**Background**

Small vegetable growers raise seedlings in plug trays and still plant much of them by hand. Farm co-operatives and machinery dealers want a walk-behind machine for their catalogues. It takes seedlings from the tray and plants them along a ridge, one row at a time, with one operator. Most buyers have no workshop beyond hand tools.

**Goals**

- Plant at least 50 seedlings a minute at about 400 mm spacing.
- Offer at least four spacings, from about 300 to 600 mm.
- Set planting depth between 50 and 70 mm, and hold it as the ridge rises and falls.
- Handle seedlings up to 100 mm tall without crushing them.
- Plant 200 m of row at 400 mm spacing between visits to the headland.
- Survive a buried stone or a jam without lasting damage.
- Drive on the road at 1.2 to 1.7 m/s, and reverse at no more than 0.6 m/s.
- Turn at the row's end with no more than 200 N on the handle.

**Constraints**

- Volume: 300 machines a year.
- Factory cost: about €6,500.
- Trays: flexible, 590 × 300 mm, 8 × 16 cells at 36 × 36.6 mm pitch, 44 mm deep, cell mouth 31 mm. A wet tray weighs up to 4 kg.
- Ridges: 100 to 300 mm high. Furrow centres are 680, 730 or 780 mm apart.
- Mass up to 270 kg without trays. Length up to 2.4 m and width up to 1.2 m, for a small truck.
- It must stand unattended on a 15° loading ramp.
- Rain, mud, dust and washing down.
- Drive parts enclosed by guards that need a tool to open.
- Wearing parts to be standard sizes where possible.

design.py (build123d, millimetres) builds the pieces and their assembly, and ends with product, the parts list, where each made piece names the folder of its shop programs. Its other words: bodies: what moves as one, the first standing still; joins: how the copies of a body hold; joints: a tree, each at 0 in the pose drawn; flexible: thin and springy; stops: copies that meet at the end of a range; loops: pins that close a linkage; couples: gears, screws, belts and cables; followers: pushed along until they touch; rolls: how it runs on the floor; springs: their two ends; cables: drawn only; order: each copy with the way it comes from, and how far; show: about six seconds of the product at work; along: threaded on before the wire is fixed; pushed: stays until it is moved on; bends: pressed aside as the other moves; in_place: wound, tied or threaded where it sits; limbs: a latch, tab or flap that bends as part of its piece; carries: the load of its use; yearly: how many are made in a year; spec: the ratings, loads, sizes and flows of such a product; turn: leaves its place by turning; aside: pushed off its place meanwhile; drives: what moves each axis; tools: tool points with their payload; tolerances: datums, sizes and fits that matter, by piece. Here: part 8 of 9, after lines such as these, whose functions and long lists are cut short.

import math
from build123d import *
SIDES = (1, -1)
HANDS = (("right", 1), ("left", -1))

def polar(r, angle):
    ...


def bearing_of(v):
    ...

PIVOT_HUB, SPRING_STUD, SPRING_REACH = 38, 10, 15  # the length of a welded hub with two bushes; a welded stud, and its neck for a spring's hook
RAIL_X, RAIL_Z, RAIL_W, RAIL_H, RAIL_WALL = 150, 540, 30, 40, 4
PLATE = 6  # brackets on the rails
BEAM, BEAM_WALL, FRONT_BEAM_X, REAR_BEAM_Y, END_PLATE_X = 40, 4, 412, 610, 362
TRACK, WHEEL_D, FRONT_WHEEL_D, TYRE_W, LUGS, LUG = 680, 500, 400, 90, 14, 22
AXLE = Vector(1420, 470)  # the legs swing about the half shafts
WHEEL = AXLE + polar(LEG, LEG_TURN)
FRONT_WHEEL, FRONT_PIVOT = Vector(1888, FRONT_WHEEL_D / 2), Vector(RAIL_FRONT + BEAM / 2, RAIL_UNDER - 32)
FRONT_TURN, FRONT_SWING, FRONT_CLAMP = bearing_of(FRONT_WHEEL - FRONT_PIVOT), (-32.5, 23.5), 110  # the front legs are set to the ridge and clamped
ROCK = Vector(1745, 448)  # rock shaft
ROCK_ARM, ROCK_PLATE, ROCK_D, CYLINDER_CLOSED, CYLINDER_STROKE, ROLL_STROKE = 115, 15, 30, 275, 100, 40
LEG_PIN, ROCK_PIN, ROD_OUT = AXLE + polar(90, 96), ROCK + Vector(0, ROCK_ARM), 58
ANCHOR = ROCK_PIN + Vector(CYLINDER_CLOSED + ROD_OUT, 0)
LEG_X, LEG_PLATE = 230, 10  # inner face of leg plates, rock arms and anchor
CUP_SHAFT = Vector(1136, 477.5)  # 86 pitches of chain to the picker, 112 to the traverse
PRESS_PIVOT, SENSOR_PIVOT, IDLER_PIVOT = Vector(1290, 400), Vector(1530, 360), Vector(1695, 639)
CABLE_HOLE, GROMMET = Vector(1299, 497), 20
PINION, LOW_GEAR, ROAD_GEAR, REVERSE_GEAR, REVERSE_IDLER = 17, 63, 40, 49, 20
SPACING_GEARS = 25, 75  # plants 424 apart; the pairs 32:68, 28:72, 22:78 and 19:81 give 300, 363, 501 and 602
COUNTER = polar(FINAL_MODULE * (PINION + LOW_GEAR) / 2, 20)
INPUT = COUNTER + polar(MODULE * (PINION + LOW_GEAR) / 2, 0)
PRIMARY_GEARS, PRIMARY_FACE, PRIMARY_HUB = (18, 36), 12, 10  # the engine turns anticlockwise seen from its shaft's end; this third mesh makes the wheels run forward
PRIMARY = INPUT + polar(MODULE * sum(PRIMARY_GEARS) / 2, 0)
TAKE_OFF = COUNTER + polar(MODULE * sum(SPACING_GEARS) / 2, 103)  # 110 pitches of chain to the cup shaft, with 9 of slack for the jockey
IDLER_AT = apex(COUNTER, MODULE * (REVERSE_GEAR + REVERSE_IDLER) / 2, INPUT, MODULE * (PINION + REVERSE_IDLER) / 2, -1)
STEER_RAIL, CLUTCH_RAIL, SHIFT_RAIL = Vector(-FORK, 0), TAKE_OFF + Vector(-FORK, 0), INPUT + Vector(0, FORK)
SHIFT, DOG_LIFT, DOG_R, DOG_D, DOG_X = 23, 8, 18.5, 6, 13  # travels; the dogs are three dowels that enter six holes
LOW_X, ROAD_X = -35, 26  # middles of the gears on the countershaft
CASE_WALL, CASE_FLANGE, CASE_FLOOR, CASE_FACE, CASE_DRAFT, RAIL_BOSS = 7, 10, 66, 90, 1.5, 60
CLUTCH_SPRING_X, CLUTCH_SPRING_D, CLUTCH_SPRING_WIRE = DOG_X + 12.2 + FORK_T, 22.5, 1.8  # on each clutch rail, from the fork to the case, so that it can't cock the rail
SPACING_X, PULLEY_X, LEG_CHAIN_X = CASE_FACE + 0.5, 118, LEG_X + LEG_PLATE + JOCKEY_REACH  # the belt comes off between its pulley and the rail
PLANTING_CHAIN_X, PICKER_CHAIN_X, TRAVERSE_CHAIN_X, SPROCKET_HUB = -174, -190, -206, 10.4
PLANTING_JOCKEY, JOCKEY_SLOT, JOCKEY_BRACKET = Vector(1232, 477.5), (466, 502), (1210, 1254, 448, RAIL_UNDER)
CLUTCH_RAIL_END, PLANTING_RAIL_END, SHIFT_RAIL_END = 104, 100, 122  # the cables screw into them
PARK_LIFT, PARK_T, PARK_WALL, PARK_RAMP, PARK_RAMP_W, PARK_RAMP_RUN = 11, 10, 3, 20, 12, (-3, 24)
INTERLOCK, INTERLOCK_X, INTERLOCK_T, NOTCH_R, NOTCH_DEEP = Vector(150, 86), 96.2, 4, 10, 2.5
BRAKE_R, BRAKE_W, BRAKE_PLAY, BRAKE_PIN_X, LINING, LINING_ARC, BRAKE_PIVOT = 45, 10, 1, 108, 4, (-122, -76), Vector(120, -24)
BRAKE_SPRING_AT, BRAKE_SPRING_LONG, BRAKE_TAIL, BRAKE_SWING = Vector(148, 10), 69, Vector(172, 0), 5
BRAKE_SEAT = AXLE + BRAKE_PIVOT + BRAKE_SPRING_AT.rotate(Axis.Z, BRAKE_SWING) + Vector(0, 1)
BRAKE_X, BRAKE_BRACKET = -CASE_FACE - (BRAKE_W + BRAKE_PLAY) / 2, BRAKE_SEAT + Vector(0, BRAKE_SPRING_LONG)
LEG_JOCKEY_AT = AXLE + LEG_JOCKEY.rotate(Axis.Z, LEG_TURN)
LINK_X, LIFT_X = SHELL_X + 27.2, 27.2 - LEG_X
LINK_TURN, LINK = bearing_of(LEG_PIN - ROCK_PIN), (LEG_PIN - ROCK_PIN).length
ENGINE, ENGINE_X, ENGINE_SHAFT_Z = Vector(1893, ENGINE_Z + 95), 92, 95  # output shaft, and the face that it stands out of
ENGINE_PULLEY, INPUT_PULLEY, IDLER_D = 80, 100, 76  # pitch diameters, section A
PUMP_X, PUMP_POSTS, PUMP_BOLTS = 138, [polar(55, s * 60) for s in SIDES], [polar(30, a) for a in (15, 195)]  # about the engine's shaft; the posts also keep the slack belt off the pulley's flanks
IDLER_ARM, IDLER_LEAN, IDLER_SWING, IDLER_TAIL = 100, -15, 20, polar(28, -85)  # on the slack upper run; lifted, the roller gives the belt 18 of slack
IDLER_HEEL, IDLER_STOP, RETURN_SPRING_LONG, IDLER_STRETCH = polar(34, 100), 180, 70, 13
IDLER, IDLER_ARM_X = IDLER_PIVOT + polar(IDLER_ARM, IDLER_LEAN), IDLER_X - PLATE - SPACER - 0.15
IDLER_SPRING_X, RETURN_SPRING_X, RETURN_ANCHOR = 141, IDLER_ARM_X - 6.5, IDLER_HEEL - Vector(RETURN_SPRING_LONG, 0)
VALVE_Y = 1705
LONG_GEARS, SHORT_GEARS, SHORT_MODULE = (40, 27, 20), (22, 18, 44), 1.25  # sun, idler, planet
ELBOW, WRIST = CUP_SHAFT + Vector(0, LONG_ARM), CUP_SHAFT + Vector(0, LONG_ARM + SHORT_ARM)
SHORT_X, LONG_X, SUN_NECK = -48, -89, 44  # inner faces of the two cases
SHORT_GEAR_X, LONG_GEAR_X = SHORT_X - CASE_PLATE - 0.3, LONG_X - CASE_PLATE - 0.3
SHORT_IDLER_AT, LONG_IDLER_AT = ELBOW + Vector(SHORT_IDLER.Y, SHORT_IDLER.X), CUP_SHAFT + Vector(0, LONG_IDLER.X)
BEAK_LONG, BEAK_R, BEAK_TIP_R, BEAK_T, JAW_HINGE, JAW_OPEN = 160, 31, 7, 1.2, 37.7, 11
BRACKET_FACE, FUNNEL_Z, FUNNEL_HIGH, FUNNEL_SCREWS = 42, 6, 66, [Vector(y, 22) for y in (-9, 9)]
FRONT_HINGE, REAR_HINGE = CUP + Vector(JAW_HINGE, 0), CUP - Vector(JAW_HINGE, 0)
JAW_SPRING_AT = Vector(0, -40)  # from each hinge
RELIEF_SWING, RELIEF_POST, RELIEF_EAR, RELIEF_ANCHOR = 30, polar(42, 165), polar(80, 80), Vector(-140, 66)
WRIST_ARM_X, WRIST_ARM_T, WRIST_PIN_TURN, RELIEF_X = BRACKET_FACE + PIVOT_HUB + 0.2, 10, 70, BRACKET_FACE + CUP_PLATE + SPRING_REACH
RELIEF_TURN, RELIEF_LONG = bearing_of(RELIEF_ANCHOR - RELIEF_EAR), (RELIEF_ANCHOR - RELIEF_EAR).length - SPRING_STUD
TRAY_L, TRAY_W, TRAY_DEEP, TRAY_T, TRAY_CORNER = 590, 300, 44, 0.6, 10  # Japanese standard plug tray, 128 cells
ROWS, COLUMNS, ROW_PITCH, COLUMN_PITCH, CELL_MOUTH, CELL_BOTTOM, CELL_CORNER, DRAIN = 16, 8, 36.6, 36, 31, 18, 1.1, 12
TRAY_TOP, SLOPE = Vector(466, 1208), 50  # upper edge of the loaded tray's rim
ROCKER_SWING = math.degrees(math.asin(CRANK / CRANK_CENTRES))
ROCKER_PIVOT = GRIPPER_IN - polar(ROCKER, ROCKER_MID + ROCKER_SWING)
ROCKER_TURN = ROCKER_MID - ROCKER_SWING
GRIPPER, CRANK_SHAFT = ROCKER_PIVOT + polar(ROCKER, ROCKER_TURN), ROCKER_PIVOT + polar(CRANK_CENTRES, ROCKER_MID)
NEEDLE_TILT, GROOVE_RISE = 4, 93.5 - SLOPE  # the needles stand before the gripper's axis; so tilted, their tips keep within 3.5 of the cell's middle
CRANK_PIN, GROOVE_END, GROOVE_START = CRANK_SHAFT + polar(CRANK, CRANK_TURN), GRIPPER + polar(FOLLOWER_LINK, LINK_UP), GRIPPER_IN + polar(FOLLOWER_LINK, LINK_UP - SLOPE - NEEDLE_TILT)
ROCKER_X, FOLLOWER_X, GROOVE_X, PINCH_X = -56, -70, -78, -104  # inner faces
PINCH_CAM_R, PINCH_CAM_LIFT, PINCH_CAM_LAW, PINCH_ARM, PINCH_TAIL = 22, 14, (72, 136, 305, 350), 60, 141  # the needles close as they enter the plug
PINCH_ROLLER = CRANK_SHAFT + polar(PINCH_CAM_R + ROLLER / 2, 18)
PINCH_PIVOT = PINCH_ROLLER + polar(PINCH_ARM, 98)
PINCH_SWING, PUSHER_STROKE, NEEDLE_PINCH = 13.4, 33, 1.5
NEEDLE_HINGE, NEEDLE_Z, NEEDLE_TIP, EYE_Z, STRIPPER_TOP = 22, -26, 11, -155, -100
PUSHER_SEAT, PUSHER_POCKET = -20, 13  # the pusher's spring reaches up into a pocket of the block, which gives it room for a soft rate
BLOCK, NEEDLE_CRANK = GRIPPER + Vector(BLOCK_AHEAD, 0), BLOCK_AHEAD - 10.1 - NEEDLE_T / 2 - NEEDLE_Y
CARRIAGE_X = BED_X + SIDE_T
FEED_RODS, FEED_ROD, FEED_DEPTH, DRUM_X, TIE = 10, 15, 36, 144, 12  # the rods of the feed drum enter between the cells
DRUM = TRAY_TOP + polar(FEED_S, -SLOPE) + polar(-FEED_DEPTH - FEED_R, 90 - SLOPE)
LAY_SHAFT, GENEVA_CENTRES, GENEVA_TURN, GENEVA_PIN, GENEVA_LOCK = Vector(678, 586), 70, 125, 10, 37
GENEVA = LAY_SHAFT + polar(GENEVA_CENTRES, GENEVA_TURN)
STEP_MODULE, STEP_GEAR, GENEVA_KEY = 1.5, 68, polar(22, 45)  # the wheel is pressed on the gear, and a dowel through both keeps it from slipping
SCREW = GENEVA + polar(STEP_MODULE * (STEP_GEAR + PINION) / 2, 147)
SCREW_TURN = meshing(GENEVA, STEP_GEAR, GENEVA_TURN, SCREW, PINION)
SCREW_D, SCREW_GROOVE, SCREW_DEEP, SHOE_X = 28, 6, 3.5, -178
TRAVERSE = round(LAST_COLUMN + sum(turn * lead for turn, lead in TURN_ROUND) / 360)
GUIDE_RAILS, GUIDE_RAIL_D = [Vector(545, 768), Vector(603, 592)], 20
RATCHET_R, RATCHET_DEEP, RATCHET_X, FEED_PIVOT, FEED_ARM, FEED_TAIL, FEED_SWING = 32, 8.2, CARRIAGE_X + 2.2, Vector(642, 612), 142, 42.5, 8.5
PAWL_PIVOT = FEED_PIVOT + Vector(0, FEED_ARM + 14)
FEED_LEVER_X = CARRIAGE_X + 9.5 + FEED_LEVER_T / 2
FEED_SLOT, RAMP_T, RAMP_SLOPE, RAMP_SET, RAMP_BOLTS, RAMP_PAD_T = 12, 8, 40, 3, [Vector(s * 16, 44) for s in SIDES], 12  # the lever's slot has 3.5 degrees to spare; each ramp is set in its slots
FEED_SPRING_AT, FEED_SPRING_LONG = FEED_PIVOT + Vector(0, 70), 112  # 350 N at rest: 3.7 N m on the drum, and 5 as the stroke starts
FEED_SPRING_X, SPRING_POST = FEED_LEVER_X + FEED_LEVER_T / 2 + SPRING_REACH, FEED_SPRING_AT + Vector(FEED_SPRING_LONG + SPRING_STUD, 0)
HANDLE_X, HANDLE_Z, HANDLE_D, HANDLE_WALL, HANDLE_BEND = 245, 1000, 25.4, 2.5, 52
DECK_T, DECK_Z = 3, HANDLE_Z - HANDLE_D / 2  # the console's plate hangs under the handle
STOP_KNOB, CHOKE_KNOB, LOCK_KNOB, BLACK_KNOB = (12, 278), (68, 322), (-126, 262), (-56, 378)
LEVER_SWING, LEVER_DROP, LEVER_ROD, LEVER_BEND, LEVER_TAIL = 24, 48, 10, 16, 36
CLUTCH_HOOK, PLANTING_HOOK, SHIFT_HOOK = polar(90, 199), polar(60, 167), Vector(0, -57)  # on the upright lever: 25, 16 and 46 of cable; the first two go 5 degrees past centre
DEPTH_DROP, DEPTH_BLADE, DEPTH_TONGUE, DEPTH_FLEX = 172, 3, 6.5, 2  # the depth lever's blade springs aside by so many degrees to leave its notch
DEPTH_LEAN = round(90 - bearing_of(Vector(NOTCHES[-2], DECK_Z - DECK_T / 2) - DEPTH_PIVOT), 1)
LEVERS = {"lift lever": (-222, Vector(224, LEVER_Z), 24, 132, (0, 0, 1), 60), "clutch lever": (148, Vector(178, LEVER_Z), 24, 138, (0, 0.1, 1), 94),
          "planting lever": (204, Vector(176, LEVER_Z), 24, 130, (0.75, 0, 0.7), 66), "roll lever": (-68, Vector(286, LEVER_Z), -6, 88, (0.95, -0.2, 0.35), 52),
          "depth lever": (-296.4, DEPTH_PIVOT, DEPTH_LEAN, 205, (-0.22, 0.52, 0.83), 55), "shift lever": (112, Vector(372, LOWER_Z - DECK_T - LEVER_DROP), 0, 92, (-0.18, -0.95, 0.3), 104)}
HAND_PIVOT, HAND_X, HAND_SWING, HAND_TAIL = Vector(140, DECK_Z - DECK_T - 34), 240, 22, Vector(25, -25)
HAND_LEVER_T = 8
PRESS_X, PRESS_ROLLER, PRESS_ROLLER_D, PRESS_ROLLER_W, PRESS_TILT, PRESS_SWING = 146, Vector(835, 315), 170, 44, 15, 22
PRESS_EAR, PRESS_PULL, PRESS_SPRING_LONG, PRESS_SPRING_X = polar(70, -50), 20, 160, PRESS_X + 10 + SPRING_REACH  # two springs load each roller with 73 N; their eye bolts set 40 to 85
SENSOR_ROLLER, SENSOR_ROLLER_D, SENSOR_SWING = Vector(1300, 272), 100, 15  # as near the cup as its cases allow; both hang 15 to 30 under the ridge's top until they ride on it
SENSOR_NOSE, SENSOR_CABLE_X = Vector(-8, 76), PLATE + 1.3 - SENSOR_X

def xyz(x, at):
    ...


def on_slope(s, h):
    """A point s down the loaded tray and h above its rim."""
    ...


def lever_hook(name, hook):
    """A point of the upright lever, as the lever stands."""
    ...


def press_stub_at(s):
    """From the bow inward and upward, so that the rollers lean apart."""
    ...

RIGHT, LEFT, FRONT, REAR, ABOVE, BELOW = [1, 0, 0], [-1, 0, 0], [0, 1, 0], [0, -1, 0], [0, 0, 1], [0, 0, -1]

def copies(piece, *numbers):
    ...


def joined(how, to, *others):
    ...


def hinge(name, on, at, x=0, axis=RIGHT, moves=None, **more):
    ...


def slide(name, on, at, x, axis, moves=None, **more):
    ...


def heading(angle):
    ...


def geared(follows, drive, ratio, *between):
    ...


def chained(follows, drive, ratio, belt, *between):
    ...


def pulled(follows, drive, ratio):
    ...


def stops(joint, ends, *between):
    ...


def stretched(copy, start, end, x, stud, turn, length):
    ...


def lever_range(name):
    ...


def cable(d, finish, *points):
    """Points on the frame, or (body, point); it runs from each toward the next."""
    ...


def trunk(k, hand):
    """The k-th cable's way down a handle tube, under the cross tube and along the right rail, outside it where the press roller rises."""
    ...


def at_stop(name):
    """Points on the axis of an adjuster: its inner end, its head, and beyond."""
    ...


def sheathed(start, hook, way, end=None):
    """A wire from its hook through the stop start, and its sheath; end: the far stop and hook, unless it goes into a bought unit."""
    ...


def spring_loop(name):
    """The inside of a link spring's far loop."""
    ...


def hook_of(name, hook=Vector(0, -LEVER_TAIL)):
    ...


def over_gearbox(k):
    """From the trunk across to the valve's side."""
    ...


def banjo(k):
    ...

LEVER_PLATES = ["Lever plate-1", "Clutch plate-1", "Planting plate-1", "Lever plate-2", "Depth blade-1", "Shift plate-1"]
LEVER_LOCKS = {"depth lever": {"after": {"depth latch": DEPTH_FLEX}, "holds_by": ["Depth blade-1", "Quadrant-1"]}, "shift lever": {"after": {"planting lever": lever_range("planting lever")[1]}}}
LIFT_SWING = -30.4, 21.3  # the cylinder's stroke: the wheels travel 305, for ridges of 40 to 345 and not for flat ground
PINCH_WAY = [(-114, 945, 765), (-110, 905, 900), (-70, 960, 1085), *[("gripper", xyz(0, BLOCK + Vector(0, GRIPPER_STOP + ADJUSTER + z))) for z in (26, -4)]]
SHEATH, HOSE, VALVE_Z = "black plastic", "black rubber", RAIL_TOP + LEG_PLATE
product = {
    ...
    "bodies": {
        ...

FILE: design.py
        "planting fork": ["Fork-1", "Planting rail-1", "Clutch spring-1", "Bolt M8x16-1", "Rail ring-1", "Circlip 12-6", "Park fork-1", "Park pin-1", "Long cable end-1"],
        "left dog": ["Dog sleeve-2", *copies("Dog pin", 4, 5, 6)],
        "left fork": ["Fork-2", "Clutch rail-1", "Clutch spring-2", "Bolt M8x16-2", "Rail ring-2", "Circlip 12-5", "Cable end-2"],
        "final drive": ["Final gear-1"],
        "sliding gear": ["Sliding gear-1"],
        "shift fork": ["Fork-3", "Shift rail-1", *copies("Circlip 12", 1, 2), "Cable end-3"],
        "clutch shaft": ["Clutch shaft-1", "Bush 15-1", "Bearing 6203 inner-5", "Large spacing gear-1", "Pin 4x28-2"],
        "right half shaft": ["Half shaft-2", "Bearing 6204 inner-3", "Needle bearing inner-1", "Leg drive sprocket-1", "Pin 6x30-1"],
        "right dog": ["Dog sleeve-3", *copies("Dog pin", 7, 8, 9)],
        "right fork": ["Fork-4", "Clutch rail-2", "Clutch spring-3", "Bolt M8x16-3", "Rail ring-3", "Circlip 12-4", "Cable end-1"],
        "right leg": ["Leg plate-1", "Leg sleeve-1", "Bearing cup-1", "Link pin-1", *copies("Bush 40", 1, 2), "Bearing 6204 outer-4", "Sealing cap-4", "Leg chain-1", "Leg shell-1", "Wheel boss-1",
            "Bearing 6205 outer-1", *copies("Bolt M6x12", 1, 2, 3, 4, 5, 6, 7, 8, 9), "Seal 25-1", "Circlip 20-1", "Jockey stud-1", "Circlip 15-1", "Slot cover-1", "Bolt M8x25-2"],
        "left leg": ["Leg plate-2", "Leg sleeve-2", "Bearing cup-2", "Link pin-2", *copies("Bush 40", 3, 4), "Bearing 6204 outer-5", "Sealing cap-5", "Leg chain-2", "Leg shell-2", "Wheel boss-2",
            "Bearing 6205 outer-2", *copies("Bolt M6x12", 10, 11, 12, 13, 14, 15, 16, 17, 18), "Seal 25-2", "Link spacer-1", "Circlip 20-3", "Jockey stud-2", "Circlip 15-2", "Slot cover-2", "Bolt M8x25-3"],
        "right jockey": ["Jockey roller-1", "Bush 15-4"],
        "left jockey": ["Jockey roller-2", "Bush 15-5"],
        "planting jockey": ["Jockey roller-3", "Bush 15-6"],
        "right wheel": ["Bearing 6204 inner-4", "Wheel shaft-1", "Wheel sprocket-1", *copies("Pin 8x40", 1, 3), "Bearing 6205 inner-1", "Drive rim-1", "Drive tyre-1"],
        "left wheel": ["Bearing 6204 inner-5", "Wheel shaft-2", "Wheel sprocket-2", *copies("Pin 8x40", 2, 4), "Bearing 6205 inner-2", "Drive rim-2", "Drive tyre-2"],
        "rock shaft": ["Rock shaft-1", *copies("Rock arm hub", 1, 2), *copies("Rock arm", 1, 2), *copies("Link pin", 3, 4, 5), *copies("Pin 10x50", 1, 2, 3, 4), "Link spacer-2",
            *copies("Circlip 20", 2, 4, 5)],
        "lift barrel": ["Cylinder barrel-1"],
        "lift rod": ["Cylinder rod-1"],
        "lift link": ["Lift link-1"],
        "roll barrel": ["Roll barrel-1"],
        "roll rod": ["Roll piston rod-1"],
        "engine shaft": ["Engine shaft-1", "Engine key-1", "Engine pulley-1", "Set screw M8x10-1", "Pump coupling-1"],
        "idler arm": ["Idler arm-1", "Neck pin 5x16-1", "Shoulder screw-1", "Idler stud-1", "Pivot spacer-1", "Return spring-1", "Idler spring-1"],
        "idler roller": ["Idler roller-1"],
        "crank": [*copies("Bearing unit ring", 1, 2), *copies("Set screw M4x4", 1, 2), "Crank shaft-1", "Pinch cam-1", "Crank-1", "Track roller-2", "Small sprocket-3", "Pin 5x28-7"],
        "pinch lever": ["Pinch lever-1", "Track roller-1"],
        "rocker": ["Rocker-1", *copies("Rocker boss", 1, 2), *copies("Bush 12", 2, 3, 4, 5)],
        "gripper": ["Gripper shaft-1", "Follower link-1", "Track roller-3", "Gripper block-1", *copies("Needle screw", 1, 2), "Gripper cable stop-1", *copies("Screw M4x16", 1, 2), "Pin 5x28-13",
                    "Cable adjuster-18", *copies("Nut M6", 21, 22), "Gripper arm-1", *copies("Screw M4x30", 10, 11)],
        "pusher": ["Pusher rod-1", "Pin 2x18-1", "Pusher spring-1", "Stripper-1"],
        "right needle": ["Needle-1"],
        "left needle": ["Needle-2"],
        "wrist": ["Wrist shaft-1", *copies("Bearing 6802 inner", 1, 2), "Short planet-1", "Pin 4x20-1", "Wrist arm-1", "Pin 5x28-9", "Spring stud-2"],
        "cup": ["Cup bracket-1", "Cup post-1", "Cup cheek-1", "Pivot hub-1", *copies("Bush 15", 7, 8), "Relief post-1", "Spring stud-1", "Relief spring-1", *copies("Jaw pin", 1, 2), "Funnel-1", *copies("Funnel screw", 1, 2)],
        "short case": ["Short case plate-1", "Elbow shaft-1", "Dowel 8x30-1", *copies("Bearing 6802 outer", 1, 2), "Jaw cam-1", *copies("Screw M4x16", 3, 4), "Short case cover-1",
            *copies("Screw M4x30", 1, 2, 3, 4), "Long planet-1", "Pin 4x20-2", "Bearing 6802 inner-3", "Seal 18-1", "Seal 24-1", "Pin 5x28-10"],
        "short idler": ["Short idler-1", "Bush 8-1"],
        "long case": ["Short sun-1", *copies("Bush 15", 2, 3), "Long case plate-1", "Cup shaft-1", "Dowel 12x30-1", *copies("Bearing 6003 inner", 1, 2), "Long case cover-1", "Bearing 6802 outer-3",
            *copies("Screw M4x30", 5, 6, 7, 8, 9), "Cup sprocket-1", *copies("Pin 5x28", 3, 4, 5), *copies("Small sprocket", 1, 2), "Seal 44-1", "Case hub-1", "Pin 6x30-3", *copies("Screw M6x14", 13, 14, 15, 16)],
        "long idler": ["Long idler-1", "Bush 12-6"],
        "rear jaw": ["Beak half-1", "Jaw tube-1", *copies("Jaw rib", 1, 2), "Rear jaw lever-1", "Neck pin 5x16-2"],
        "front jaw": ["Beak half-2", "Jaw tube-2", *copies("Jaw rib", 3, 4), "Front jaw lever-1", "Neck pin 5x16-3", "Track roller-4", "Dowel 5x8-1", "Jaw spring-1"],
        "lay shaft": [*copies("Bearing unit ring", 3, 4), *copies("Set screw M4x4", 3, 4), "Small sprocket-4", "Lay shaft-1", "Geneva lock-1", "Geneva crank-1", "Dowel 10x18-1", "Pin 5x28-8"],
        "screw": [*copies("Bearing unit ring", 5, 6), *copies("Set screw M4x4", 5, 6), "Reversing screw-1", "Step pinion-1", "Pin 4x20-6"],
        "carriage": ["Tray bed-1", "Left side plate-1", *copies("Tie tube", 1, 2), "Shoe housing-1", "Guard strap-1", "Tray guard-1", *copies("Guide wire", 1, 2, 3, 4), "Tray hoop-1",
            "Right side plate-1", *copies("Rail housing", 1, 2, 3, 4), "Feed lever boss-1", "Stop post-1", "Spring post-1", *copies("Holding bar", 1, 2), *copies("Bush 20", 1, 2, 3, 4),
            "Brake pad-1", "Nut M6-3", *copies("Bush 16", 1, 2), "Pawl stop-1", "Detent boss-1", "Drum plunger-1", "Circlip 15-4", "Shoe clip-1", "Tray-2", *copies("Guard plug", 1, 2),
                     *copies("Hoop tab", 1, 2), *copies("Square washer", 1, 2), *copies("Bolt M6x10", 5, 6)],
        "drum": [*copies("Drum disc", 1, 2), *copies("Feed rod", 1, 2, 3, 4, 5, 6, 7, 8, 9, 10), "Drum shaft-1", *copies("Pin 4x20", 3, 4, 5), *copies("Ratchet hub", 1, 2, 3), "Ratchet-1"],
        "feed lever": ["Feed lever-1", "Pivot hub-2", *copies("Bush 15", 9, 10), "Spring stud-5", "Track roller-5", "Pawl screw-1", "Feed spring-1"],
        "pawl": ["Pawl-1"],
        "shoe": ["Shoe-1"],
        "geneva": ["Step gear-1", "Bush 12-7", "Geneva wheel-1", "Dowel 5x16-2"],
        "tray": ["Tray-1"],
        "press arm": ["Press bow-1", *copies("Press arm plate", 1, 2), *copies("Press stub", 1, 2), *copies("Circlip 12", 9, 10), *copies("Bow plug", 1, 2),
                      *copies("Shoulder screw", 4, 5), *copies("Pivot spacer", 3, 4), *copies("Spring stud", 3, 4), *copies("Press spring", 1, 2)],
        "right press roller": ["Press roller-1"],
        "left press roller": ["Press roller-2"],
        "sensor arm": [*copies("Sensor arm", 1, 2), "Sensor tie-1", "Sensor axle-1", *copies("Screw M8x16", 18, 19)],
        "sensor roller": ["Sensor roller-1"],
        "right front leg": ["Front leg-1", "Stub axle-1", "Circlip 20-7", *copies("Bolt M10x20", 5, 6)],
        "right front wheel": ["Front rim-1", "Front tyre-1"],
        "left front leg": ["Front leg-2", "Stub axle-2", "Circlip 20-8", *copies("Bolt M10x20", 7, 8)],
        "left front wheel": ["Front rim-2", "Front tyre-2"],
        "lift lever": ["Lever plate-1", "Lift rod-1", "Grip-1"],
        "clutch lever": ["Clutch plate-1", "Clutch rod-1", "Clutch grip-1", "Clutch stud-1"],
        "planting lever": ["Planting plate-1", "Planting rod-1", "Short grip-1", "Planting stud-1", "Planting spring-1"],
        "roll lever": ["Lever plate-2", "Roll rod-1", "Brown grip-1"],
        "depth lever": ["Depth blade-1", "Depth rod-1", "Short grip-2"],
        "shift lever": ["Shift plate-1", "Shift rod-1", "Brown grip-2"],
        "right hand lever": ["Hand lever-1"],
        "left hand lever": ["Hand lever-2"],
    },
    # The emptied tray lies on its guide wires as the next one has pushed it there; the chain rings spring in between the chains' plates and run with them
    "joins": [
        *joined("weld", "Frame rail-1", "Cross tube-1", "Outrigger-1", "Front beam-1", "Rear bar-1", "Engine plate-1", "Axle hanger-1", "Rock shaft hanger-1", *copies("Leg stop", 1, 2), "Press arm lug-1", "Idler lug-1",
                "Valve pad-2", *copies("Guard pad", 1, 2), "Short cable stop-3", "Sensor lug-1", "Handle-1", "Lower stay-1", "Rack post-1", "Short cable stop-4"),
        *joined("weld", "Frame rail-2", "Cross tube-1", "Outrigger-2", "Front beam-1", "Rear bar-1", "Engine plate-1", "Axle hanger-2", "Rock shaft hanger-2", "Cup hanger-1", "Press arm lug-2", "Valve pad-1",
                "Picker plate-1", "Lay shaft stand-1", "Handle-1", "Lower stay-2", "Rack post-2", *copies("Short cable stop", 5, 6, 7), "Sensor lug-2", "Long cable stop-5", "Brake bracket-1", "Pillow pad-1",
                *copies("Guard post", 1, 2, 3, 4), *copies("Guard pad", 3, 4), "Jockey bracket-1", "Middle wall-1", "Lay wall-1", "Chain trough-1"),
        *joined("weld", "Chain sill-1", "Press arm lug-2", "Frame rail-2"),
        *joined("weld", "Rear bar-1", "Stand hook-1", *copies("Bar collar", 1, 2)),
        *joined("weld", "Front beam-1", *copies("Cylinder anchor", 1, 2)),
        *joined("weld", "Track bar-1", "Front leg plate-1"),
        *joined("weld", "Track bar-2", "Front leg plate-2"),
        *joined("weld", "Engine plate-1", "Gearbox stay-1"),
        *joined("weld", "Cup hanger-1", "Cup boss-1"),
        *joined("press", "Gearbox left half-1", *copies("Bearing 6204 outer", 1, 2), *copies("Bearing 6203 outer", 1, 2, 7), *copies("Case dowel", 1, 2), "Idler pin-1", *copies("Seal 20", 2, 3), "Seal 17-4",
                *copies("Sealing cap", 1, 2), "Rod seal-1"),
        *joined("press", "Half shaft-1", "Bearing 6204 inner-1", "Needle bearing inner-2", "Pin 6x30-2"),
        *joined("press", "Planting shaft-1", "Bearing 6204 inner-2", "Pin 5x28-6"),
        *joined("press", "Countershaft-1", *copies("Bearing 6203 inner", 1, 3), "Pin 4x28-1", "Pin 5x28-2"),
        *joined("press", "Input shaft-1", *copies("Bearing 6203 inner", 2, 4), "Pin 5x28-11"),
        *joined("press", "Primary shaft-1", *copies("Bearing 6203 inner", 6, 7), "Pin 5x28-12", "Pin 5x28-1"),
        *joined("glue", "Brake arm-1", "Brake lining-1"),
        *joined("press", "Park fork-1", "Park pin-1"),
        *joined("press", "Reverse idler-1", "Bush 12-1"),
        *joined("press", "Dog sleeve-1", *copies("Dog pin", 1, 2, 3)),
        *joined("press", "Dog sleeve-2", *copies("Dog pin", 4, 5, 6)),
        *joined("press", "Fork-3", "Shift rail-1"),
        *joined("press", "Clutch shaft-1", "Bush 15-1", "Bearing 6203 inner-5", "Pin 4x28-2"),
        *joined("press", "Dog sleeve-3", *copies("Dog pin", 7, 8, 9)),
        *joined("press", "Gearbox right half-1", "Bearing 6204 outer-3", *copies("Bearing 6203 outer", 3, 4, 5, 6), "Seal 20-1", *copies("Seal 17", 1, 2, 3), "Sealing cap-3", "Rail cap-1"),
        *joined("press", "Half shaft-2", "Bearing 6204 inner-3", "Needle bearing inner-1", "Pin 6x30-1"),
        *joined("weld", "Axle tube-1", "Axle flange-1", "Hanger flange-1"),
        *joined("weld", "Axle tube-2", "Axle flange-2", "Hanger flange-2"),
        *joined("press", "Axle tube-1", "Needle bearing outer-1"),
        *joined("press", "Axle tube-2", "Needle bearing outer-2"),
        *joined("weld", "Leg plate-1", "Leg sleeve-1", "Bearing cup-1", "Link pin-1"),
        *joined("press", "Leg sleeve-1", *copies("Bush 40", 1, 2)),
        *joined("weld", "Leg plate-2", "Leg sleeve-2", "Bearing cup-2", "Link pin-2"),
        *joined("press", "Leg sleeve-2", *copies("Bush 40", 3, 4)),
        *joined("press", "Bearing cup-1", "Bearing 6204 outer-4", "Sealing cap-4"),
        *joined("press", "Bearing cup-2", "Bearing 6204 outer-5", "Sealing cap-5"),
        *joined("press", "Wheel shaft-1", "Bearing 6204 inner-4", *copies("Pin 8x40", 1, 3), "Bearing 6205 inner-1"),
        *joined("press", "Wheel shaft-2", "Bearing 6204 inner-5", *copies("Pin 8x40", 2, 4), "Bearing 6205 inner-2"),
        *joined("weld", "Leg shell-1", "Wheel boss-1"),
        *joined("press", "Wheel boss-1", "Bearing 6205 outer-1", "Seal 25-1"),
        *joined("weld", "Leg shell-2", "Wheel boss-2"),
        *joined("press", "Wheel boss-2", "Bearing 6205 outer-2", "Seal 25-2"),
        *joined("press", "Rock shaft hanger-1", "Bush 30-1"),
        *joined("press", "Rock shaft hanger-2", "Bush 30-2"),
        *joined("weld", "Rock arm hub-1", "Rock arm-1"),
        *joined("weld", "Rock arm-1", "Link pin-3"),
        *joined("press", "Cylinder anchor-2", "Anchor pin-1"),
        *joined("weld", "Rock arm hub-2", "Rock arm-2"),
        *joined("weld", "Rock arm-2", *copies("Link pin", 4, 5)),
        *joined("press", "Rock shaft-1", *copies("Pin 10x50", 1, 2, 3, 4)),
        *joined("press", "Idler lug-1", "Dowel 5x16-1", "Neck pin 5x25-1"),
        *joined("press", "Idler arm-1", "Neck pin 5x16-1", "Idler stud-1"),
        *joined("weld", "Picker plate-1", "Rocker pin-1", "Short cable stop-8"),
        *joined("press", "Crank shaft-1", "Pinch cam-1", "Crank-1", "Pin 5x28-7"),
        *joined("weld", "Rocker-1", *copies("Rocker boss", 1, 2)),
        *joined("press", "Rocker boss-1", *copies("Bush 12", 2, 3)),
        *joined("press", "Rocker boss-2", *copies("Bush 12", 4, 5)),
        *joined("press", "Gripper shaft-1", "Follower link-1", "Pin 5x28-13"),
        *joined("press", "Pusher rod-1", "Pin 2x18-1"),
        *joined("weld", "Pusher rod-1", "Stripper-1"),
        *joined("weld", "Cup bracket-1", "Pivot hub-1", "Cup post-1", "Relief post-1", "Spring stud-1"),
        *joined("press", "Pivot hub-1", *copies("Bush 15", 7, 8)),
        *joined("weld", "Wrist arm-1", "Spring stud-2"),
        *joined("weld", "Cup post-1", "Cup cheek-1"),
        *joined("press", "Short case plate-1", "Elbow shaft-1", "Dowel 8x30-1", "Bearing 6802 outer-1", "Seal 18-1"),
        *joined("press", "Wrist shaft-1", *copies("Bearing 6802 inner", 1, 2), "Pin 4x20-1", "Pin 5x28-9"),
        *joined("press", "Short idler-1", "Bush 8-1"),
        *joined("press", "Short sun-1", *copies("Bush 15", 2, 3), "Long case plate-1"),
        *joined("press", "Short case cover-1", "Bearing 6802 outer-2", "Seal 24-1"),
        *joined("press", "Long case plate-1", "Cup shaft-1", "Dowel 12x30-1"),
        *joined("press", "Elbow shaft-1", "Pin 4x20-2", "Bearing 6802 inner-3", "Pin 5x28-10"),
        *joined("press", "Long idler-1", "Bush 12-6"),
        *joined("press", "Long sun-1", *copies("Bearing 6003 outer", 1, 2)),
        *joined("press", "Cup shaft-1", *copies("Bearing 6003 inner", 1, 2), *copies("Pin 5x28", 3, 4, 5), "Case hub-1", "Pin 6x30-3"),
        *joined("press", "Long case cover-1", "Bearing 6802 outer-3", "Seal 44-1"),
        *joined("weld", "Beak half-1", "Jaw tube-1", *copies("Jaw rib", 1, 2)),
        *joined("weld", "Jaw tube-1", "Rear jaw lever-1", *copies("Jaw rib", 1, 2)),
        *joined("press", "Rear jaw lever-1", "Neck pin 5x16-2"),
        *joined("weld", "Beak half-2", "Jaw tube-2", *copies("Jaw rib", 3, 4)),
        *joined("weld", "Jaw tube-2", "Front jaw lever-1", *copies("Jaw rib", 3, 4)),
        *joined("press", "Front jaw lever-1", "Neck pin 5x16-3", "Dowel 5x8-1"),
        *joined("press", "Sprocket shaft-1", "Pin 3.5x28-1", "Park disc-1"),
        *joined("snap", "Picker chain-1", "Chain ring-1"),
        *joined("weld", "Outrigger-2", "Left end plate-1", "Handle-1"),
        *joined("weld", "Outrigger-1", "Right end plate-1", "Ramp pad-1", "Handle-1"),
        *joined("weld", "Cross tube-1", "Screw stand-1", "Ramp pad-2"),
        *joined("weld", "Tray bed-1", "Left side plate-1", "Right side plate-1"),
        *joined("weld", "Left side plate-1", *copies("Tie tube", 1, 2), "Shoe housing-1", "Guard strap-1", *copies("Rail housing", 3, 4), "Holding bar-2"),
        *joined("weld", "Right side plate-1", *copies("Tie tube", 1, 2), "Guard strap-1", *copies("Rail housing", 1, 2), "Feed lever boss-1", "Stop post-1", "Spring post-1", "Pawl stop-1", "Detent boss-1", "Holding bar-1"),
        *joined("weld", "Guard strap-1", "Tray guard-1", *copies("Guide wire", 1, 2, 3, 4)),
        *joined("weld", "Tray hoop-1", *copies("Hoop tab", 1, 2)),
        *joined("weld", "Tie tube-1", *copies("Guide wire", 1, 2, 3, 4)),
        *joined("weld", "Tie tube-2", *copies("Guide wire", 1, 2, 3, 4)),
        *joined("press", "Rail housing-1", "Bush 20-1"),
        *joined("press", "Rail housing-2", "Bush 20-2"),
        *joined("press", "Rail housing-3", "Bush 20-3"),
        *joined("press", "Rail housing-4", "Bush 20-4"),
        *joined("weld", "Drum disc-1", *copies("Feed rod", 1, 2, 3, 4, 5, 6, 7, 8, 9, 10)),
        *joined("weld", "Drum disc-2", "Ratchet hub-3", *copies("Feed rod", 1, 2, 3, 4, 5, 6, 7, 8, 9, 10)),
        *joined("press", "Drum shaft-1", *copies("Pin 4x20", 3, 4, 5)),
        *joined("press", "Right side plate-1", "Bush 16-1"),
        *joined("press", "Left side plate-1", "Bush 16-2"),
        *joined("press", "Ratchet hub-1", "Ratchet-1"),
        *joined("weld", "Feed lever-1", "Pivot hub-2", "Spring stud-5"),
        *joined("press", "Pivot hub-2", *copies("Bush 15", 9, 10)),
        *joined("clamp", "Shoe housing-1", "Shoe clip-1"),
        *joined("press", "Reversing screw-1", "Pin 4x20-6"),
        *joined("press", "Step gear-1", "Bush 12-7", "Geneva wheel-1"),
        *joined("press", "Geneva wheel-1", "Dowel 5x16-2"),
        *joined("press", "Left end plate-1", "Geneva stud-1"),
        *joined("press", "Lay shaft-1", "Geneva lock-1", "Geneva crank-1", "Pin 5x28-8"),
        *joined("press", "Geneva crank-1", "Dowel 10x18-1"),
        *joined("snap", "Traverse chain-1", "Chain ring-2"),
        *joined("rests", "Guide wire-1", "Tray-2"),
        *joined("rests", "Guide wire-2", "Tray-2"),
        *joined("rests", "Guide wire-3", "Tray-2"),
        *joined("rests", "Guide wire-4", "Tray-2"),
        *joined("rests", "Tray hoop-1", "Tray-2"),
        *joined("weld", "Lower stay-1", "Lower deck-1"),
        *joined("weld", "Lower stay-2", "Lower deck-1"),
        *joined("weld", "Lower deck-1", "Side guard-1", "Lever lug-5", "Shift cable stop-1"),
        *joined("weld", "Left end plate-1", "Guard plate-1"),
        *joined("weld", "Side guard-1", "Guard plate-1"),
        *joined("weld", "Handle-1", "Console deck-1"),
        *joined("weld", "Console deck-1", "Quadrant-1", *copies("Lever lug", 1, 2, 3, 4), *copies("Hand lever lug", 1, 2), *copies("Long cable stop", 1, 2, 3, 4), *copies("Short cable stop", 1, 2, 9)),
        *joined("weld", "Deck rib-1", "Console deck-1", "Lever lug-2", "Short cable stop-9"),
        *joined("weld", "Quadrant-1", "Depth lug-1"),

        *joined("weld", "Depth lug-1", "Depth cable stop-1"),
        *joined("weld", "Rack post-1", *copies("Lower rack beam", 1, 2), "Upper rack beam-1"),
        *joined("weld", "Rack post-2", *copies("Lower rack beam", 3, 4), "Upper rack beam-2", "Middle wall-1"),
        *joined("weld", "Upper rack beam-1", "Rack loop-1", "Rack bridge-1"),
        *joined("weld", "Upper rack beam-2", "Rack loop-2", "Rack bridge-1"),
        *joined("weld", "Lower rack beam-1", "Rack loop-3"),
        *joined("weld", "Lower rack beam-2", "Rack loop-3"),
        *joined("weld", "Lower rack beam-3", "Rack loop-4"),
        *joined("weld", "Lower rack beam-4", "Rack loop-4"),
        *joined("weld", "Rack bridge-1", *copies("Rack fin", 1, 2)),
        *joined("weld", "Rack loop-2", *copies("Hook arm", 1, 2)),
        *joined("weld", "Hook arm-1", "Tray hook-1"),
        *joined("weld", "Hook arm-2", "Tray hook-2"),
        *joined("weld", "Press bow-1", *copies("Press arm plate", 1, 2), *copies("Press stub", 1, 2)),
        *joined("press", "Press arm lug-1", "Dowel 10x18-2"),
        *joined("press", "Press arm lug-2", "Dowel 10x18-3"),
        *joined("weld", "Sensor arm-1", "Sensor tie-1"),
        *joined("weld", "Sensor arm-2", "Sensor tie-1"),
        *joined("press", "Sensor lug-1", "Stop pin-1"),
        *joined("press", "Sensor lug-2", "Stop pin-2"),
        *joined("weld", "Front leg-1", "Stub axle-1"),
        *joined("weld", "Front leg-2", "Stub axle-2"),
        *joined("clamp", "Handle-1", "Throttle lever-1"),
        *joined("weld", "Lever plate-1", "Lift rod-1"),
        *joined("press", "Lift rod-1", "Grip-1"),
        *joined("weld", "Clutch plate-1", "Clutch rod-1"),
        *joined("press", "Clutch rod-1", "Clutch grip-1"),
        *joined("weld", "Planting plate-1", "Planting rod-1"),
        *joined("press", "Planting rod-1", "Short grip-1"),
        *joined("weld", "Lever plate-2", "Roll rod-1"),
        *joined("press", "Roll rod-1", "Brown grip-1"),
        *joined("weld", "Depth blade-1", "Depth rod-1"),
        *joined("press", "Depth rod-1", "Short grip-2"),
        *joined("weld", "Shift plate-1", "Shift rod-1"),
        *joined("press", "Shift rod-1", "Brown grip-2"),
        *joined("press", "Clutch plate-1", "Clutch stud-1"),
        *joined("press", "Planting plate-1", "Planting stud-1"),
        *joined("press", "Lever lug-1", "Stop pin-3"),
        *joined("press", "Lever lug-2", "Stop pin-4"),
        *joined("press", "Lever lug-3", "Stop pin-5"),
        *joined("press", "Lever lug-4", "Stop pin-6"),
        *joined("press", "Depth lug-1", "Stop pin-7"),
        *joined("press", "Lever lug-5", "Stop pin-8"),
        *joined("press", "Hand lever lug-1", "Stop pin-9"),
        *joined("press", "Hand lever lug-2", "Stop pin-10"),
        *joined("rests", "Rack loop-2", "Scoop plate-1"),
        *joined("rests", "Rack loop-4", "Scoop plate-2"),
        *joined("rests", "Rack loop-3", "Scoop plate-3"),
        *joined("rests", "Rack loop-1", "Tray-3"),
        *joined("snap", "Press arm lug-2", "Lug grommet-1"),
        *joined("snap", "Console deck-1", *copies("Deck grommet", 1, 2)),
        *joined("press", "Rear bar-1", *copies("Bar plug", 1, 2)),
        *joined("press", "Tray guard-1", *copies("Guard plug", 1, 2)),
        *joined("press", "Press bow-1", *copies("Bow plug", 1, 2)),
        *joined("press", "Jockey roller-1", "Bush 15-4"),
        *joined("press", "Jockey roller-2", "Bush 15-5"),
        *joined("press", "Jockey roller-3", "Bush 15-6"),
        *joined("weld", "Press arm plate-1", "Spring stud-3"),
        *joined("weld", "Sensor lug-1", "Spring tab-1"),
        *joined("weld", "Frame rail-1", "Sensor stop-1"),
        *joined("weld", "Press arm plate-2", "Spring stud-4"),
        *joined("weld", "Sensor lug-2", "Spring tab-2"),
        *joined("weld", "Frame rail-2", "Sensor stop-2"),
        *joined("linked", "Idler stud-1", "Idler spring-1"),
        *joined("linked", "Planting stud-1", "Planting spring-1"),
    ],
    # Shafts of the drive count positive about LEFT, the way that the wheels turn in work.
    "joints": [
        hinge("planting", "frame", CUP_SHAFT, LONG_GEAR_X, LEFT, "long case"),
        hinge("long idler", "long case", LONG_IDLER_AT, LONG_GEAR_X, LEFT),
        hinge("short case", "long case", ELBOW, LONG_X, LEFT),
        hinge("short idler", "short case", SHORT_IDLER_AT, SHORT_GEAR_X, LEFT),
        hinge("wrist", "short case", WRIST, SHORT_GEAR_X, LEFT),
        hinge("cup", "wrist", WRIST, BRACKET_FACE + PIVOT_HUB / 2, LEFT, range=[0, RELIEF_SWING], after={"planting": 180}),
        hinge("front jaw", "cup", FRONT_HINGE, range=[-1, JAW_OPEN + 1]),
        hinge("rear jaw", "cup", REAR_HINGE, range=[-JAW_OPEN - 1, 1]),
        hinge("crank", "frame", CRANK_SHAFT, -RAIL_X, LEFT),
        hinge("rocker", "frame", ROCKER_PIVOT, ROCKER_X - 18),
        hinge("gripper", "rocker", GRIPPER, ROCKER_X, range=[-SLOPE - NEEDLE_TILT - 2 * ROCKER_SWING - 2, 2]),
        hinge("pinch lever", "frame", PINCH_PIVOT, PINCH_X - 9, range=[-1, PINCH_SWING + 1]),
        slide("pusher", "gripper", BLOCK, 0, ABOVE),
        *[hinge(f"{hand} needle", "gripper", BLOCK + Vector(-11, NEEDLE_Z), s * NEEDLE_HINGE, [0, -s, 0]) for hand, s in HANDS],
        hinge("lay shaft", "frame", LAY_SHAFT, TRAVERSE_CHAIN_X, LEFT),
        hinge("geneva", "frame", GENEVA, -END_PLATE_X - 15, LEFT),
        hinge("screw", "frame", SCREW, SHOE_X, LEFT),
        slide("traverse", "frame", GUIDE_RAILS[0], 0, RIGHT, "carriage", range=[-TRAVERSE, TRAVERSE]),
        hinge("shoe", "carriage", SCREW, SHOE_X, heading(SCREW_TURN), range=[-50, 50]),
        # The pawl turns the drum on the feed lever's way back, and its stop locks the drum at rest; the detent and the pad hold it for the tenth of a second between.
        hinge("tray feed", "carriage", DRUM, 0, LEFT, "drum", range=[0, 360 / FEED_RODS], after={"feed lever": FEED_SWING}, holds_by=["Brake pad-1", "Drum disc-2"]),
        slide("tray", "carriage", on_slope(TRAY_L / 2, -TRAY_DEEP), 0, heading(-SLOPE)),
        hinge("feed lever", "carriage", FEED_PIVOT, FEED_LEVER_X, range=[0, FEED_SLOT]),
        hinge("pawl", "feed lever", PAWL_PIVOT, CARRIAGE_X + 7, range=[-15, 15]),
        hinge("planting shaft", "frame", AXLE + TAKE_OFF, 0, LEFT),
        hinge("clutch shaft", "frame", AXLE + TAKE_OFF, CASE_FLOOR, LEFT),
        *[hinge(f"{hand} half shaft", "frame", AXLE, s * CASE_FLOOR, LEFT) for hand, s in HANDS],
        hinge("countershaft", "frame", AXLE + COUNTER, 0, LEFT),
        hinge("input shaft", "frame", AXLE + INPUT, 0, LEFT),
        hinge("primary shaft", "frame", AXLE + PRIMARY, 0, LEFT),
        hinge("reverse idler", "frame", AXLE + IDLER_AT, LOW_X - SHIFT, LEFT),
        hinge("final drive", "frame", AXLE, 0, LEFT),
        hinge("engine shaft", "frame", ENGINE, ENGINE_X - 15, LEFT),
        hinge("idler arm", "frame", IDLER_PIVOT, IDLER_ARM_X + 3),
        hinge("idler roller", "idler arm", IDLER, IDLER_ARM_X - 5),
        hinge("brake", "frame", AXLE + BRAKE_PIVOT, BRAKE_X),
        hinge("interlock", "frame", AXLE + INTERLOCK, -INTERLOCK_X, range=[-9, 1]),
        slide("shift fork", "frame", AXLE + SHIFT_RAIL, 0, RIGHT),
        slide("sliding gear", "input shaft", AXLE + INPUT, 0, RIGHT),
        slide("planting fork", "frame", AXLE + CLUTCH_RAIL, -CASE_FLOOR, LEFT),
        slide("planting dog", "planting shaft", AXLE + TAKE_OFF, -DOG_X - 12, LEFT),
        *[slide(f"{hand} fork", "frame", AXLE + STEER_RAIL, s * CASE_FLOOR, [s, 0, 0]) for hand, s in HANDS],
        *[slide(f"{hand} dog", f"{hand} half shaft", AXLE, s * (DOG_X + 12), [s, 0, 0]) for hand, s in HANDS],
        hinge("lift", "frame", ROCK, moves="rock shaft", range=list(LIFT_SWING)),
        hinge("lift barrel", "frame", ANCHOR, LIFT_X),
        slide("lift rod", "lift barrel", ANCHOR - Vector(150, 0), LIFT_X, REAR),
        hinge("lift link", "rock shaft", ROCK_PIN, -LINK_X),
        hinge("roll barrel", "rock shaft", ROCK_PIN, LINK_X),
        slide("levelling", "roll barrel", ROCK_PIN + polar(150, LINK_TURN), LINK_X, heading(LINK_TURN), "roll rod", range=[-ROLL_STROKE, ROLL_STROKE]),
        *[hinge(f"{hand} leg", "frame", AXLE, s * (LEG_X - 18)) for hand, s in HANDS],
        *[hinge(f"{hand} wheel", f"{hand} leg", WHEEL, s * LEG_CHAIN_X, LEFT) for hand, s in HANDS],
        *[hinge(f"{hand} jockey", f"{hand} leg", LEG_JOCKEY_AT, s * LEG_CHAIN_X) for hand, s in HANDS],
        hinge("planting jockey", "frame", PLANTING_JOCKEY, PLANTING_CHAIN_X),
        *[hinge(f"{hand} front leg", "frame", FRONT_PIVOT, s * FRONT_BEAM_X, range=list(FRONT_SWING), holds_by=[f"Bolt M10x20-{4 + 2 * k}", f"Front leg plate-{k}"]) for k, (hand, s) in enumerate(HANDS, 1)],
        *[hinge(f"{hand} front wheel", f"{hand} front leg", FRONT_WHEEL, s * TRACK / 2, LEFT) for hand, s in HANDS],
        hinge("press arm", "frame", PRESS_PIVOT, range=[-PRESS_SWING, 0]),
        *[{"name": f"{hand} press roller", "type": "hinge", "on": "press arm", "moves": f"{hand} press roller", "at": list((press_stub_at(s) * Pos(0, 0, 46)).position), "axis": list(Plane(press_stub_at(s)).z_dir)} for hand, s in HANDS],
        hinge("sensor arm", "frame", SENSOR_PIVOT, range=[-SENSOR_SWING, 0]),
        hinge("sensor roller", "sensor arm", SENSOR_ROLLER),
        *[{**hinge(name, "frame", LEVERS[name][1], LEVERS[name][0] + 6.5, range=lever_range(name), holds_by=[f"Friction washer-{k}", LEVER_PLATES[k - 1]]), **LEVER_LOCKS.get(name, {})} for k, name in enumerate(LEVERS, 1)],
        *[hinge(f"{hand} hand lever", "frame", HAND_PIVOT, s * (HAND_X + HAND_LEVER_T / 2), LEFT, range=[0, HAND_SWING], holds_by="hand") for hand, s in HANDS],
    ],
    "stops": [
        *[stop for k, name in enumerate(LEVERS, 1) for stop in stops(name, lever_range(name), LEVER_PLATES[k - 1], f"Stop pin-{k + 2}")],
        *[stop for k, (hand, _) in enumerate(HANDS, 1) for stop in stops(f"{hand} hand lever", (0, HAND_SWING), f"Hand lever-{k}", f"Stop pin-{k + 8}")],
        *stops("press arm", (-PRESS_SWING, 0), "Press arm plate-1", "Dowel 10x18-2"),
        *stops("sensor arm", [0], "Sensor arm-1", "Stop pin-1"),
        *stops("sensor arm", [-SENSOR_SWING], "Sensor arm-1", "Sensor stop-1"),
        *[stop for k, (hand, _) in enumerate(HANDS, 1) for stop in stops(f"{hand} front leg", FRONT_SWING, f"Bolt M10x20-{4 + 2 * k}", f"Front leg plate-{k}")],
        *stops("feed lever", (0, FEED_SLOT), "Feed lever-1", "Stop post-1"),
        *stops("cup", (0, RELIEF_SWING), "Relief post-1", "Wrist arm-1"),
    ],
    "loops": [
        {"between": ["rocker", "crank"], "type": "slot", "at": xyz(ROCKER_X - 3, CRANK_PIN), "axis": RIGHT, "along": heading(ROCKER_TURN)},
        {"between": ["lift rod", "rock shaft"], "at": xyz(LIFT_X, ROCK_PIN), "axis": RIGHT},
        {"between": ["lift link", "left leg"], "at": xyz(-LINK_X, LEG_PIN), "axis": RIGHT},
        {"between": ["roll rod", "right leg"], "at": xyz(LINK_X, LEG_PIN), "axis": RIGHT},
    ],
    "couples": [
        geared("long idler", "planting", LONG_GEARS[0] / LONG_GEARS[1], "Long idler-1", "Long sun-1"),
        geared("short case", "long idler", -LONG_GEARS[1] / LONG_GEARS[2], "Long planet-1", "Long idler-1"),
        geared("short idler", "short case", SHORT_GEARS[0] / SHORT_GEARS[1], "Short idler-1", "Short sun-1"),
        geared("wrist", "short idler", -SHORT_GEARS[1] / SHORT_GEARS[2], "Short planet-1", "Short idler-1"),
        chained("crank", "planting", 1, "Picker chain-1", "Small sprocket-3", "Small sprocket-1"),
        chained("lay shaft", "planting", 1, "Traverse chain-1", "Small sprocket-4", "Small sprocket-2"),
        chained("planting shaft", "planting", 1, "Planting chain-1", "Take-off sprocket-1", "Cup sprocket-1"),
        geared("clutch shaft", "planting shaft", 1, "Clutch shaft-1", "Dog pin-1"),
        geared("countershaft", "clutch shaft", -SPACING_GEARS[1] / SPACING_GEARS[0], "Small spacing gear-1", "Large spacing gear-1"),
        geared("input shaft", "countershaft", -LOW_GEAR / PINION, "Sliding gear-1", "Low gear-1"),
        geared("primary shaft", "input shaft", -PRIMARY_GEARS[1] / PRIMARY_GEARS[0], "Primary pinion-1", "Primary gear-1"),
        geared("reverse idler", "countershaft", -REVERSE_GEAR / REVERSE_IDLER, "Reverse idler-1", "Reverse gear-1"),
        geared("final drive", "countershaft", -PINION / LOW_GEAR, "Final gear-1", "Final pinion-1"),
        geared("right half shaft", "final drive", 1, "Dog pin-7", "Final gear-1"),
        geared("left half shaft", "final drive", 1, "Dog pin-4", "Final gear-1"),
        geared("sliding gear", "shift fork", 1, "Sliding gear-1", "Fork-3"),
        geared("planting dog", "planting fork", 1, "Dog sleeve-1", "Fork-1"),
        geared("right dog", "right fork", 1, "Dog sleeve-3", "Fork-4"),
        geared("left dog", "left fork", 1, "Dog sleeve-2", "Fork-2"),
        # The belt drives only while the idler roller is pressed into it
        chained("engine shaft", "primary shaft", INPUT_PULLEY / ENGINE_PULLEY, "V belt-1", "Engine pulley-1", "Input pulley-1"),
        *[{"follows": f"{hand} wheel", "drive": f"{hand} half shaft", "between": [f"Wheel sprocket-{k}", f"Leg drive sprocket-{k}"], "belt": f"Leg chain-{k}"} for k, (hand, _) in enumerate(HANDS, 1)],
        geared("screw", "geneva", -STEP_GEAR / PINION, "Step pinion-1", "Step gear-1"),
        geared("traverse", "screw", COLUMN_PITCH / 360, "Shoe-1", "Reversing screw-1"),
        geared("tray", "tray feed", FEED_RODS * ROW_PITCH / 360, "Tray-1", "Feed rod-1"),
        pulled("pusher", "pinch lever", PUSHER_STROKE / PINCH_SWING),
        *[geared(f"{hand} needle", "pusher", -NEEDLE_PINCH / PUSHER_STROKE, f"Needle-{k}", "Stripper-1") for k, (hand, _) in enumerate(HANDS, 1)],
        pulled("idler arm", "clutch lever", IDLER_SWING / lever_range("clutch lever")[1]),
        pulled("brake", "clutch lever", -BRAKE_SWING / lever_range("clutch lever")[1]),
        pulled("planting fork", "planting lever", PARK_LIFT / lever_range("planting lever")[1]),
        pulled("shift fork", "shift lever", SHIFT / LEVER_SWING),
        pulled("right fork", "right hand lever", DOG_LIFT / HAND_SWING),
        pulled("left fork", "left hand lever", DOG_LIFT / HAND_SWING),
    ],
    "followers": [
        {"joint": "front jaw", "between": ["Track roller-4", "Jaw cam-1"], "toward": -1},
        {"joint": "rear jaw", "between": ["Rear jaw lever-1", "Dowel 5x8-1"], "toward": 1},
        {"joint": "gripper", "between": ["Track roller-3", "Groove plate-1"], "pushed": True},
        {"joint": "pinch lever", "between": ["Track roller-1", "Pinch cam-1"], "toward": -1},
        {"joint": "geneva", "between": ["Geneva wheel-1", "Dowel 10x18-1"], "pushed": True},
        {"joint": "pawl", "between": ["Pawl-1", "Ratchet-1"], "toward": -1},
        {"joint": "shoe", "between": ["Shoe-1", "Reversing screw-1"], "pushed": True},
        {"joint": "interlock", "between": ["Interlock pawl-1", "Shift rail-1"], "toward": 1},
    ],
    "limbs": [{"name": "depth latch", "of": "Depth blade-1", "box": [[-30, 14, -1], [30, DEPTH_DROP + 30, DEPTH_BLADE + 1]], "at": xyz(LEVERS["depth lever"][0] + (LEVER_ROD + DEPTH_BLADE) / 2, lever_hook("depth lever", Vector(0, 14))),
               "axis": heading(180 - DEPTH_LEAN), "range": [0, DEPTH_FLEX], "with": ["Depth rod-1", "Short grip-2"]}],
    "bends": [["Tray-1", wire] for wire in copies("Guide wire", 1, 2, 3, 4)],
    "springs": [
        {"copy": "Brake spring-1", "from": ["brake", xyz(BRAKE_X, BRAKE_SEAT)], "to": ["frame", xyz(BRAKE_X, BRAKE_BRACKET)]},
        {"copy": "Return spring-1", "from": ["idler arm", xyz(RETURN_SPRING_X, IDLER_PIVOT + IDLER_HEEL - Vector(2.5, 0))], "to": ["frame", xyz(RETURN_SPRING_X, IDLER_PIVOT + RETURN_ANCHOR + Vector(2.5, 0))]},
        {"copy": "Clutch spring-1", "from": ["planting fork", xyz(-CLUTCH_SPRING_X, AXLE + CLUTCH_RAIL)], "to": ["frame", xyz(-RAIL_BOSS, AXLE + CLUTCH_RAIL)]},
        *[{"copy": f"Clutch spring-{k}", "from": [f"{hand} fork", xyz(s * CLUTCH_SPRING_X, AXLE + STEER_RAIL)], "to": ["frame", xyz(s * RAIL_BOSS, AXLE + STEER_RAIL)]} for k, (hand, s) in zip((3, 2), HANDS)],
        {"copy": "Jaw spring-1", "from": ["rear jaw", xyz(-43.6, REAR_HINGE + JAW_SPRING_AT + Vector(2.5, 0))], "to": ["front jaw", xyz(-43.6, FRONT_HINGE + JAW_SPRING_AT - Vector(2.5, 0))]},
        {"copy": "Pusher spring-1", "from": ["pusher", xyz(0, BLOCK + Vector(0, STRIPPER_TOP))], "to": ["gripper", xyz(0, BLOCK + Vector(0, PUSHER_SEAT))]},
        {"copy": "Feed spring-1", "from": ["feed lever", xyz(FEED_SPRING_X, FEED_SPRING_AT + Vector(2.5, 0))], "to": ["carriage", xyz(FEED_SPRING_X, FEED_SPRING_AT + Vector(FEED_SPRING_LONG - 2.5, 0))]},
        stretched("Relief spring-1", "cup", "wrist", RELIEF_X, WRIST + RELIEF_EAR, RELIEF_TURN, RELIEF_LONG),
        *[stretched(f"Press spring-{k}", "press arm", "frame", s * PRESS_SPRING_X, PRESS_PIVOT + PRESS_EAR, PRESS_PULL, PRESS_SPRING_LONG) for k, s in enumerate(SIDES, 1)],
    ],
    # Supply: the engine's magneto, about 200 V pulses at 0.5 A, is the only rail; the stop switch shorts it to the crankcase by a two-core lead. No battery, no board.
    # Oil runs from the gearbox's vented sump through a strainer and the pump on the engine's shaft to the valve, to the lift and levelling cylinders, and back. So the lift works with the clutch out.
    # All else is worked by sheathed cables; those to the shift rail and the valve push as well as pull.
    "cables": [
        cable(1.5, "steel", ("pinch lever", xyz(PINCH_X - PLATE - 8, PINCH_PIVOT + polar(PINCH_TAIL, bearing_of(PINCH_ROLLER - PINCH_PIVOT)))), *at_stop("pinch lever"), *PINCH_WAY, ("pusher", xyz(0, BLOCK + Vector(0, 27)))),
        cable(5, SHEATH, *at_stop("pinch lever")[1:], *PINCH_WAY),
        *sheathed("clutch lever", hook_of("clutch lever", CLUTCH_HOOK), [(150, 395, 890), *trunk(0, 1), (122, 1300, 570), (IDLER_SPRING_X, 1400, 604), (IDLER_SPRING_X, 1520, 606)], ("idler arm", spring_loop("idler spring"))),
        *sheathed("brake cable", xyz(at_stop("brake cable")[0][0], lever_hook("clutch lever", CLUTCH_HOOK)), [(180, 395, 890), *trunk(12, 1), (60, 1290, 560), (20, 1330, 685), (-60, 1450, 705), (-70, 1660, 700), (BRAKE_X, 1708, 650)],
                  ("brake", xyz(BRAKE_X - BRAKE_W / 2 - 1.3, AXLE + BRAKE_PIVOT + BRAKE_TAIL.rotate(Axis.Z, BRAKE_SWING)))),
        *sheathed("planting lever", spring_loop("planting spring"), [(186, 420, 940), (180, 385, 860), *trunk(1, 1), *over_gearbox(0)[:2], (-140, 1350, 695), (-192, 1359.5, 684), (-198, 1359.5, 664), (-200, 1359.5, 644), (-202, 1390, 616), (-194, 1422, 607)], ("planting fork", xyz(-PLANTING_RAIL_END - PLATE - 2, AXLE + CLUTCH_RAIL))),
        *sheathed("shift lever", hook_of("shift lever", SHIFT_HOOK), [(112, 505, 585), (108, 545, 515), *trunk(3, 1)[4:], *over_gearbox(1), (-150, 1585, 682), (-200, 1594, 655), (-212, 1594, 605)], ("shift fork", xyz(-SHIFT_RAIL_END - 2, AXLE + SHIFT_RAIL))),
        *[line for (hand, s), k, bend in zip(HANDS, (2, 4), ([(150, 1245, 490), (195, 1290, 478)], [(60, 1285, 500), (-110, 1296, 498), xyz(-145, CABLE_HOLE), xyz(-180, CABLE_HOLE), (-206, 1322, 490), (-196, 1346, 475)]))
          for line in sheathed(f"{hand} hand lever", xyz(s * (HAND_X + HAND_LEVER_T + 1.3), HAND_PIVOT + HAND_TAIL), [(s * (HAND_X + 12), 280, 900), *trunk(k, s), *bend], (f"{hand} fork", xyz(s * (CLUTCH_RAIL_END + 2), AXLE + STEER_RAIL)))],
        *[line for name, k, bend, x, z in (("lift lever", 5, (-208, 315, 860), 14, 34), ("roll lever", 6, (-110, 395, 870), -14, 34), ("depth lever", 7, (-280, 400, 850), 0, 44))
          for line in sheathed(name, hook_of(name), [bend, *trunk(k, -1), *over_gearbox(k - 3), (x - RAIL_X, VALVE_Y - 95, VALVE_Z + z + 22), (x - RAIL_X, VALVE_Y - 61 + 16 * (x == 0), VALVE_Z + z)])],
        cable(4, SHEATH, (*LOCK_KNOB, DECK_Z + 8), (*LOCK_KNOB, DECK_Z - 50), *trunk(8, -1), *over_gearbox(5), (-RAIL_X + 4, VALVE_Y - 90, VALVE_Z + 40), (-RAIL_X, VALVE_Y - 45, VALVE_Z + 22)),
        *sheathed("sensor arm", xyz(SENSOR_CABLE_X, SENSOR_PIVOT + SENSOR_NOSE), [(-125, 1680, 420), (-120, 1760, 415), (-122, 1795, 470), (-124, 1785, 560), (-135, VALVE_Y + 70, VALVE_Z + 34), (-136, VALVE_Y + 45, VALVE_Z + 34)]),
        *[cable(d, SHEATH, *top, *trunk(k, 1), (110, 1320, 600), (75, 1420, 700 + 7 * k - 63), (20, 1700, 680 + 7 * k - 63), (end, ENGINE.X - 110, ENGINE.Y + 40), (end, ENGINE.X - 64, ENGINE.Y + 40))
          for d, k, end, top in ((5, 9, 30, [(HANDLE_X + 4, 131, HANDLE_Z + 30), (285, 135, 1010), (282, 200, 950)]), (4, 10, 10, [(*CHOKE_KNOB, DECK_Z + 8), (*CHOKE_KNOB, DECK_Z - 50)]), (5, 11, 50, [(*STOP_KNOB, DECK_Z - 9), (*STOP_KNOB, DECK_Z - 70)]))],
        cable(12, HOSE, *banjo(0), (90, 1560, 385), (100, 1720, 378), (150, 1780, 385), (185, 1850, 450), (180, ENGINE.X, 560), (PUMP_X + 34, ENGINE.X, ENGINE.Y - 30)),
        cable(10, HOSE, (PUMP_X + 34, ENGINE.X - 21, ENGINE.Y), (174, 1780, 645), (172, 1700, 700), (125, 1672, 716), (50, 1672, 700), (-80, 1675, 640), (-108, VALVE_Y - 14, VALVE_Z + 27), (-128, VALVE_Y - 12, VALVE_Z + 25)),
        cable(12, HOSE, *banjo(1), (-92, 1385, 640), (-85, 1450, 675), (-105, 1640, 665), (-112, VALVE_Y + 12, VALVE_Z + 45), (-128, VALVE_Y + 12, VALVE_Z + 25)),
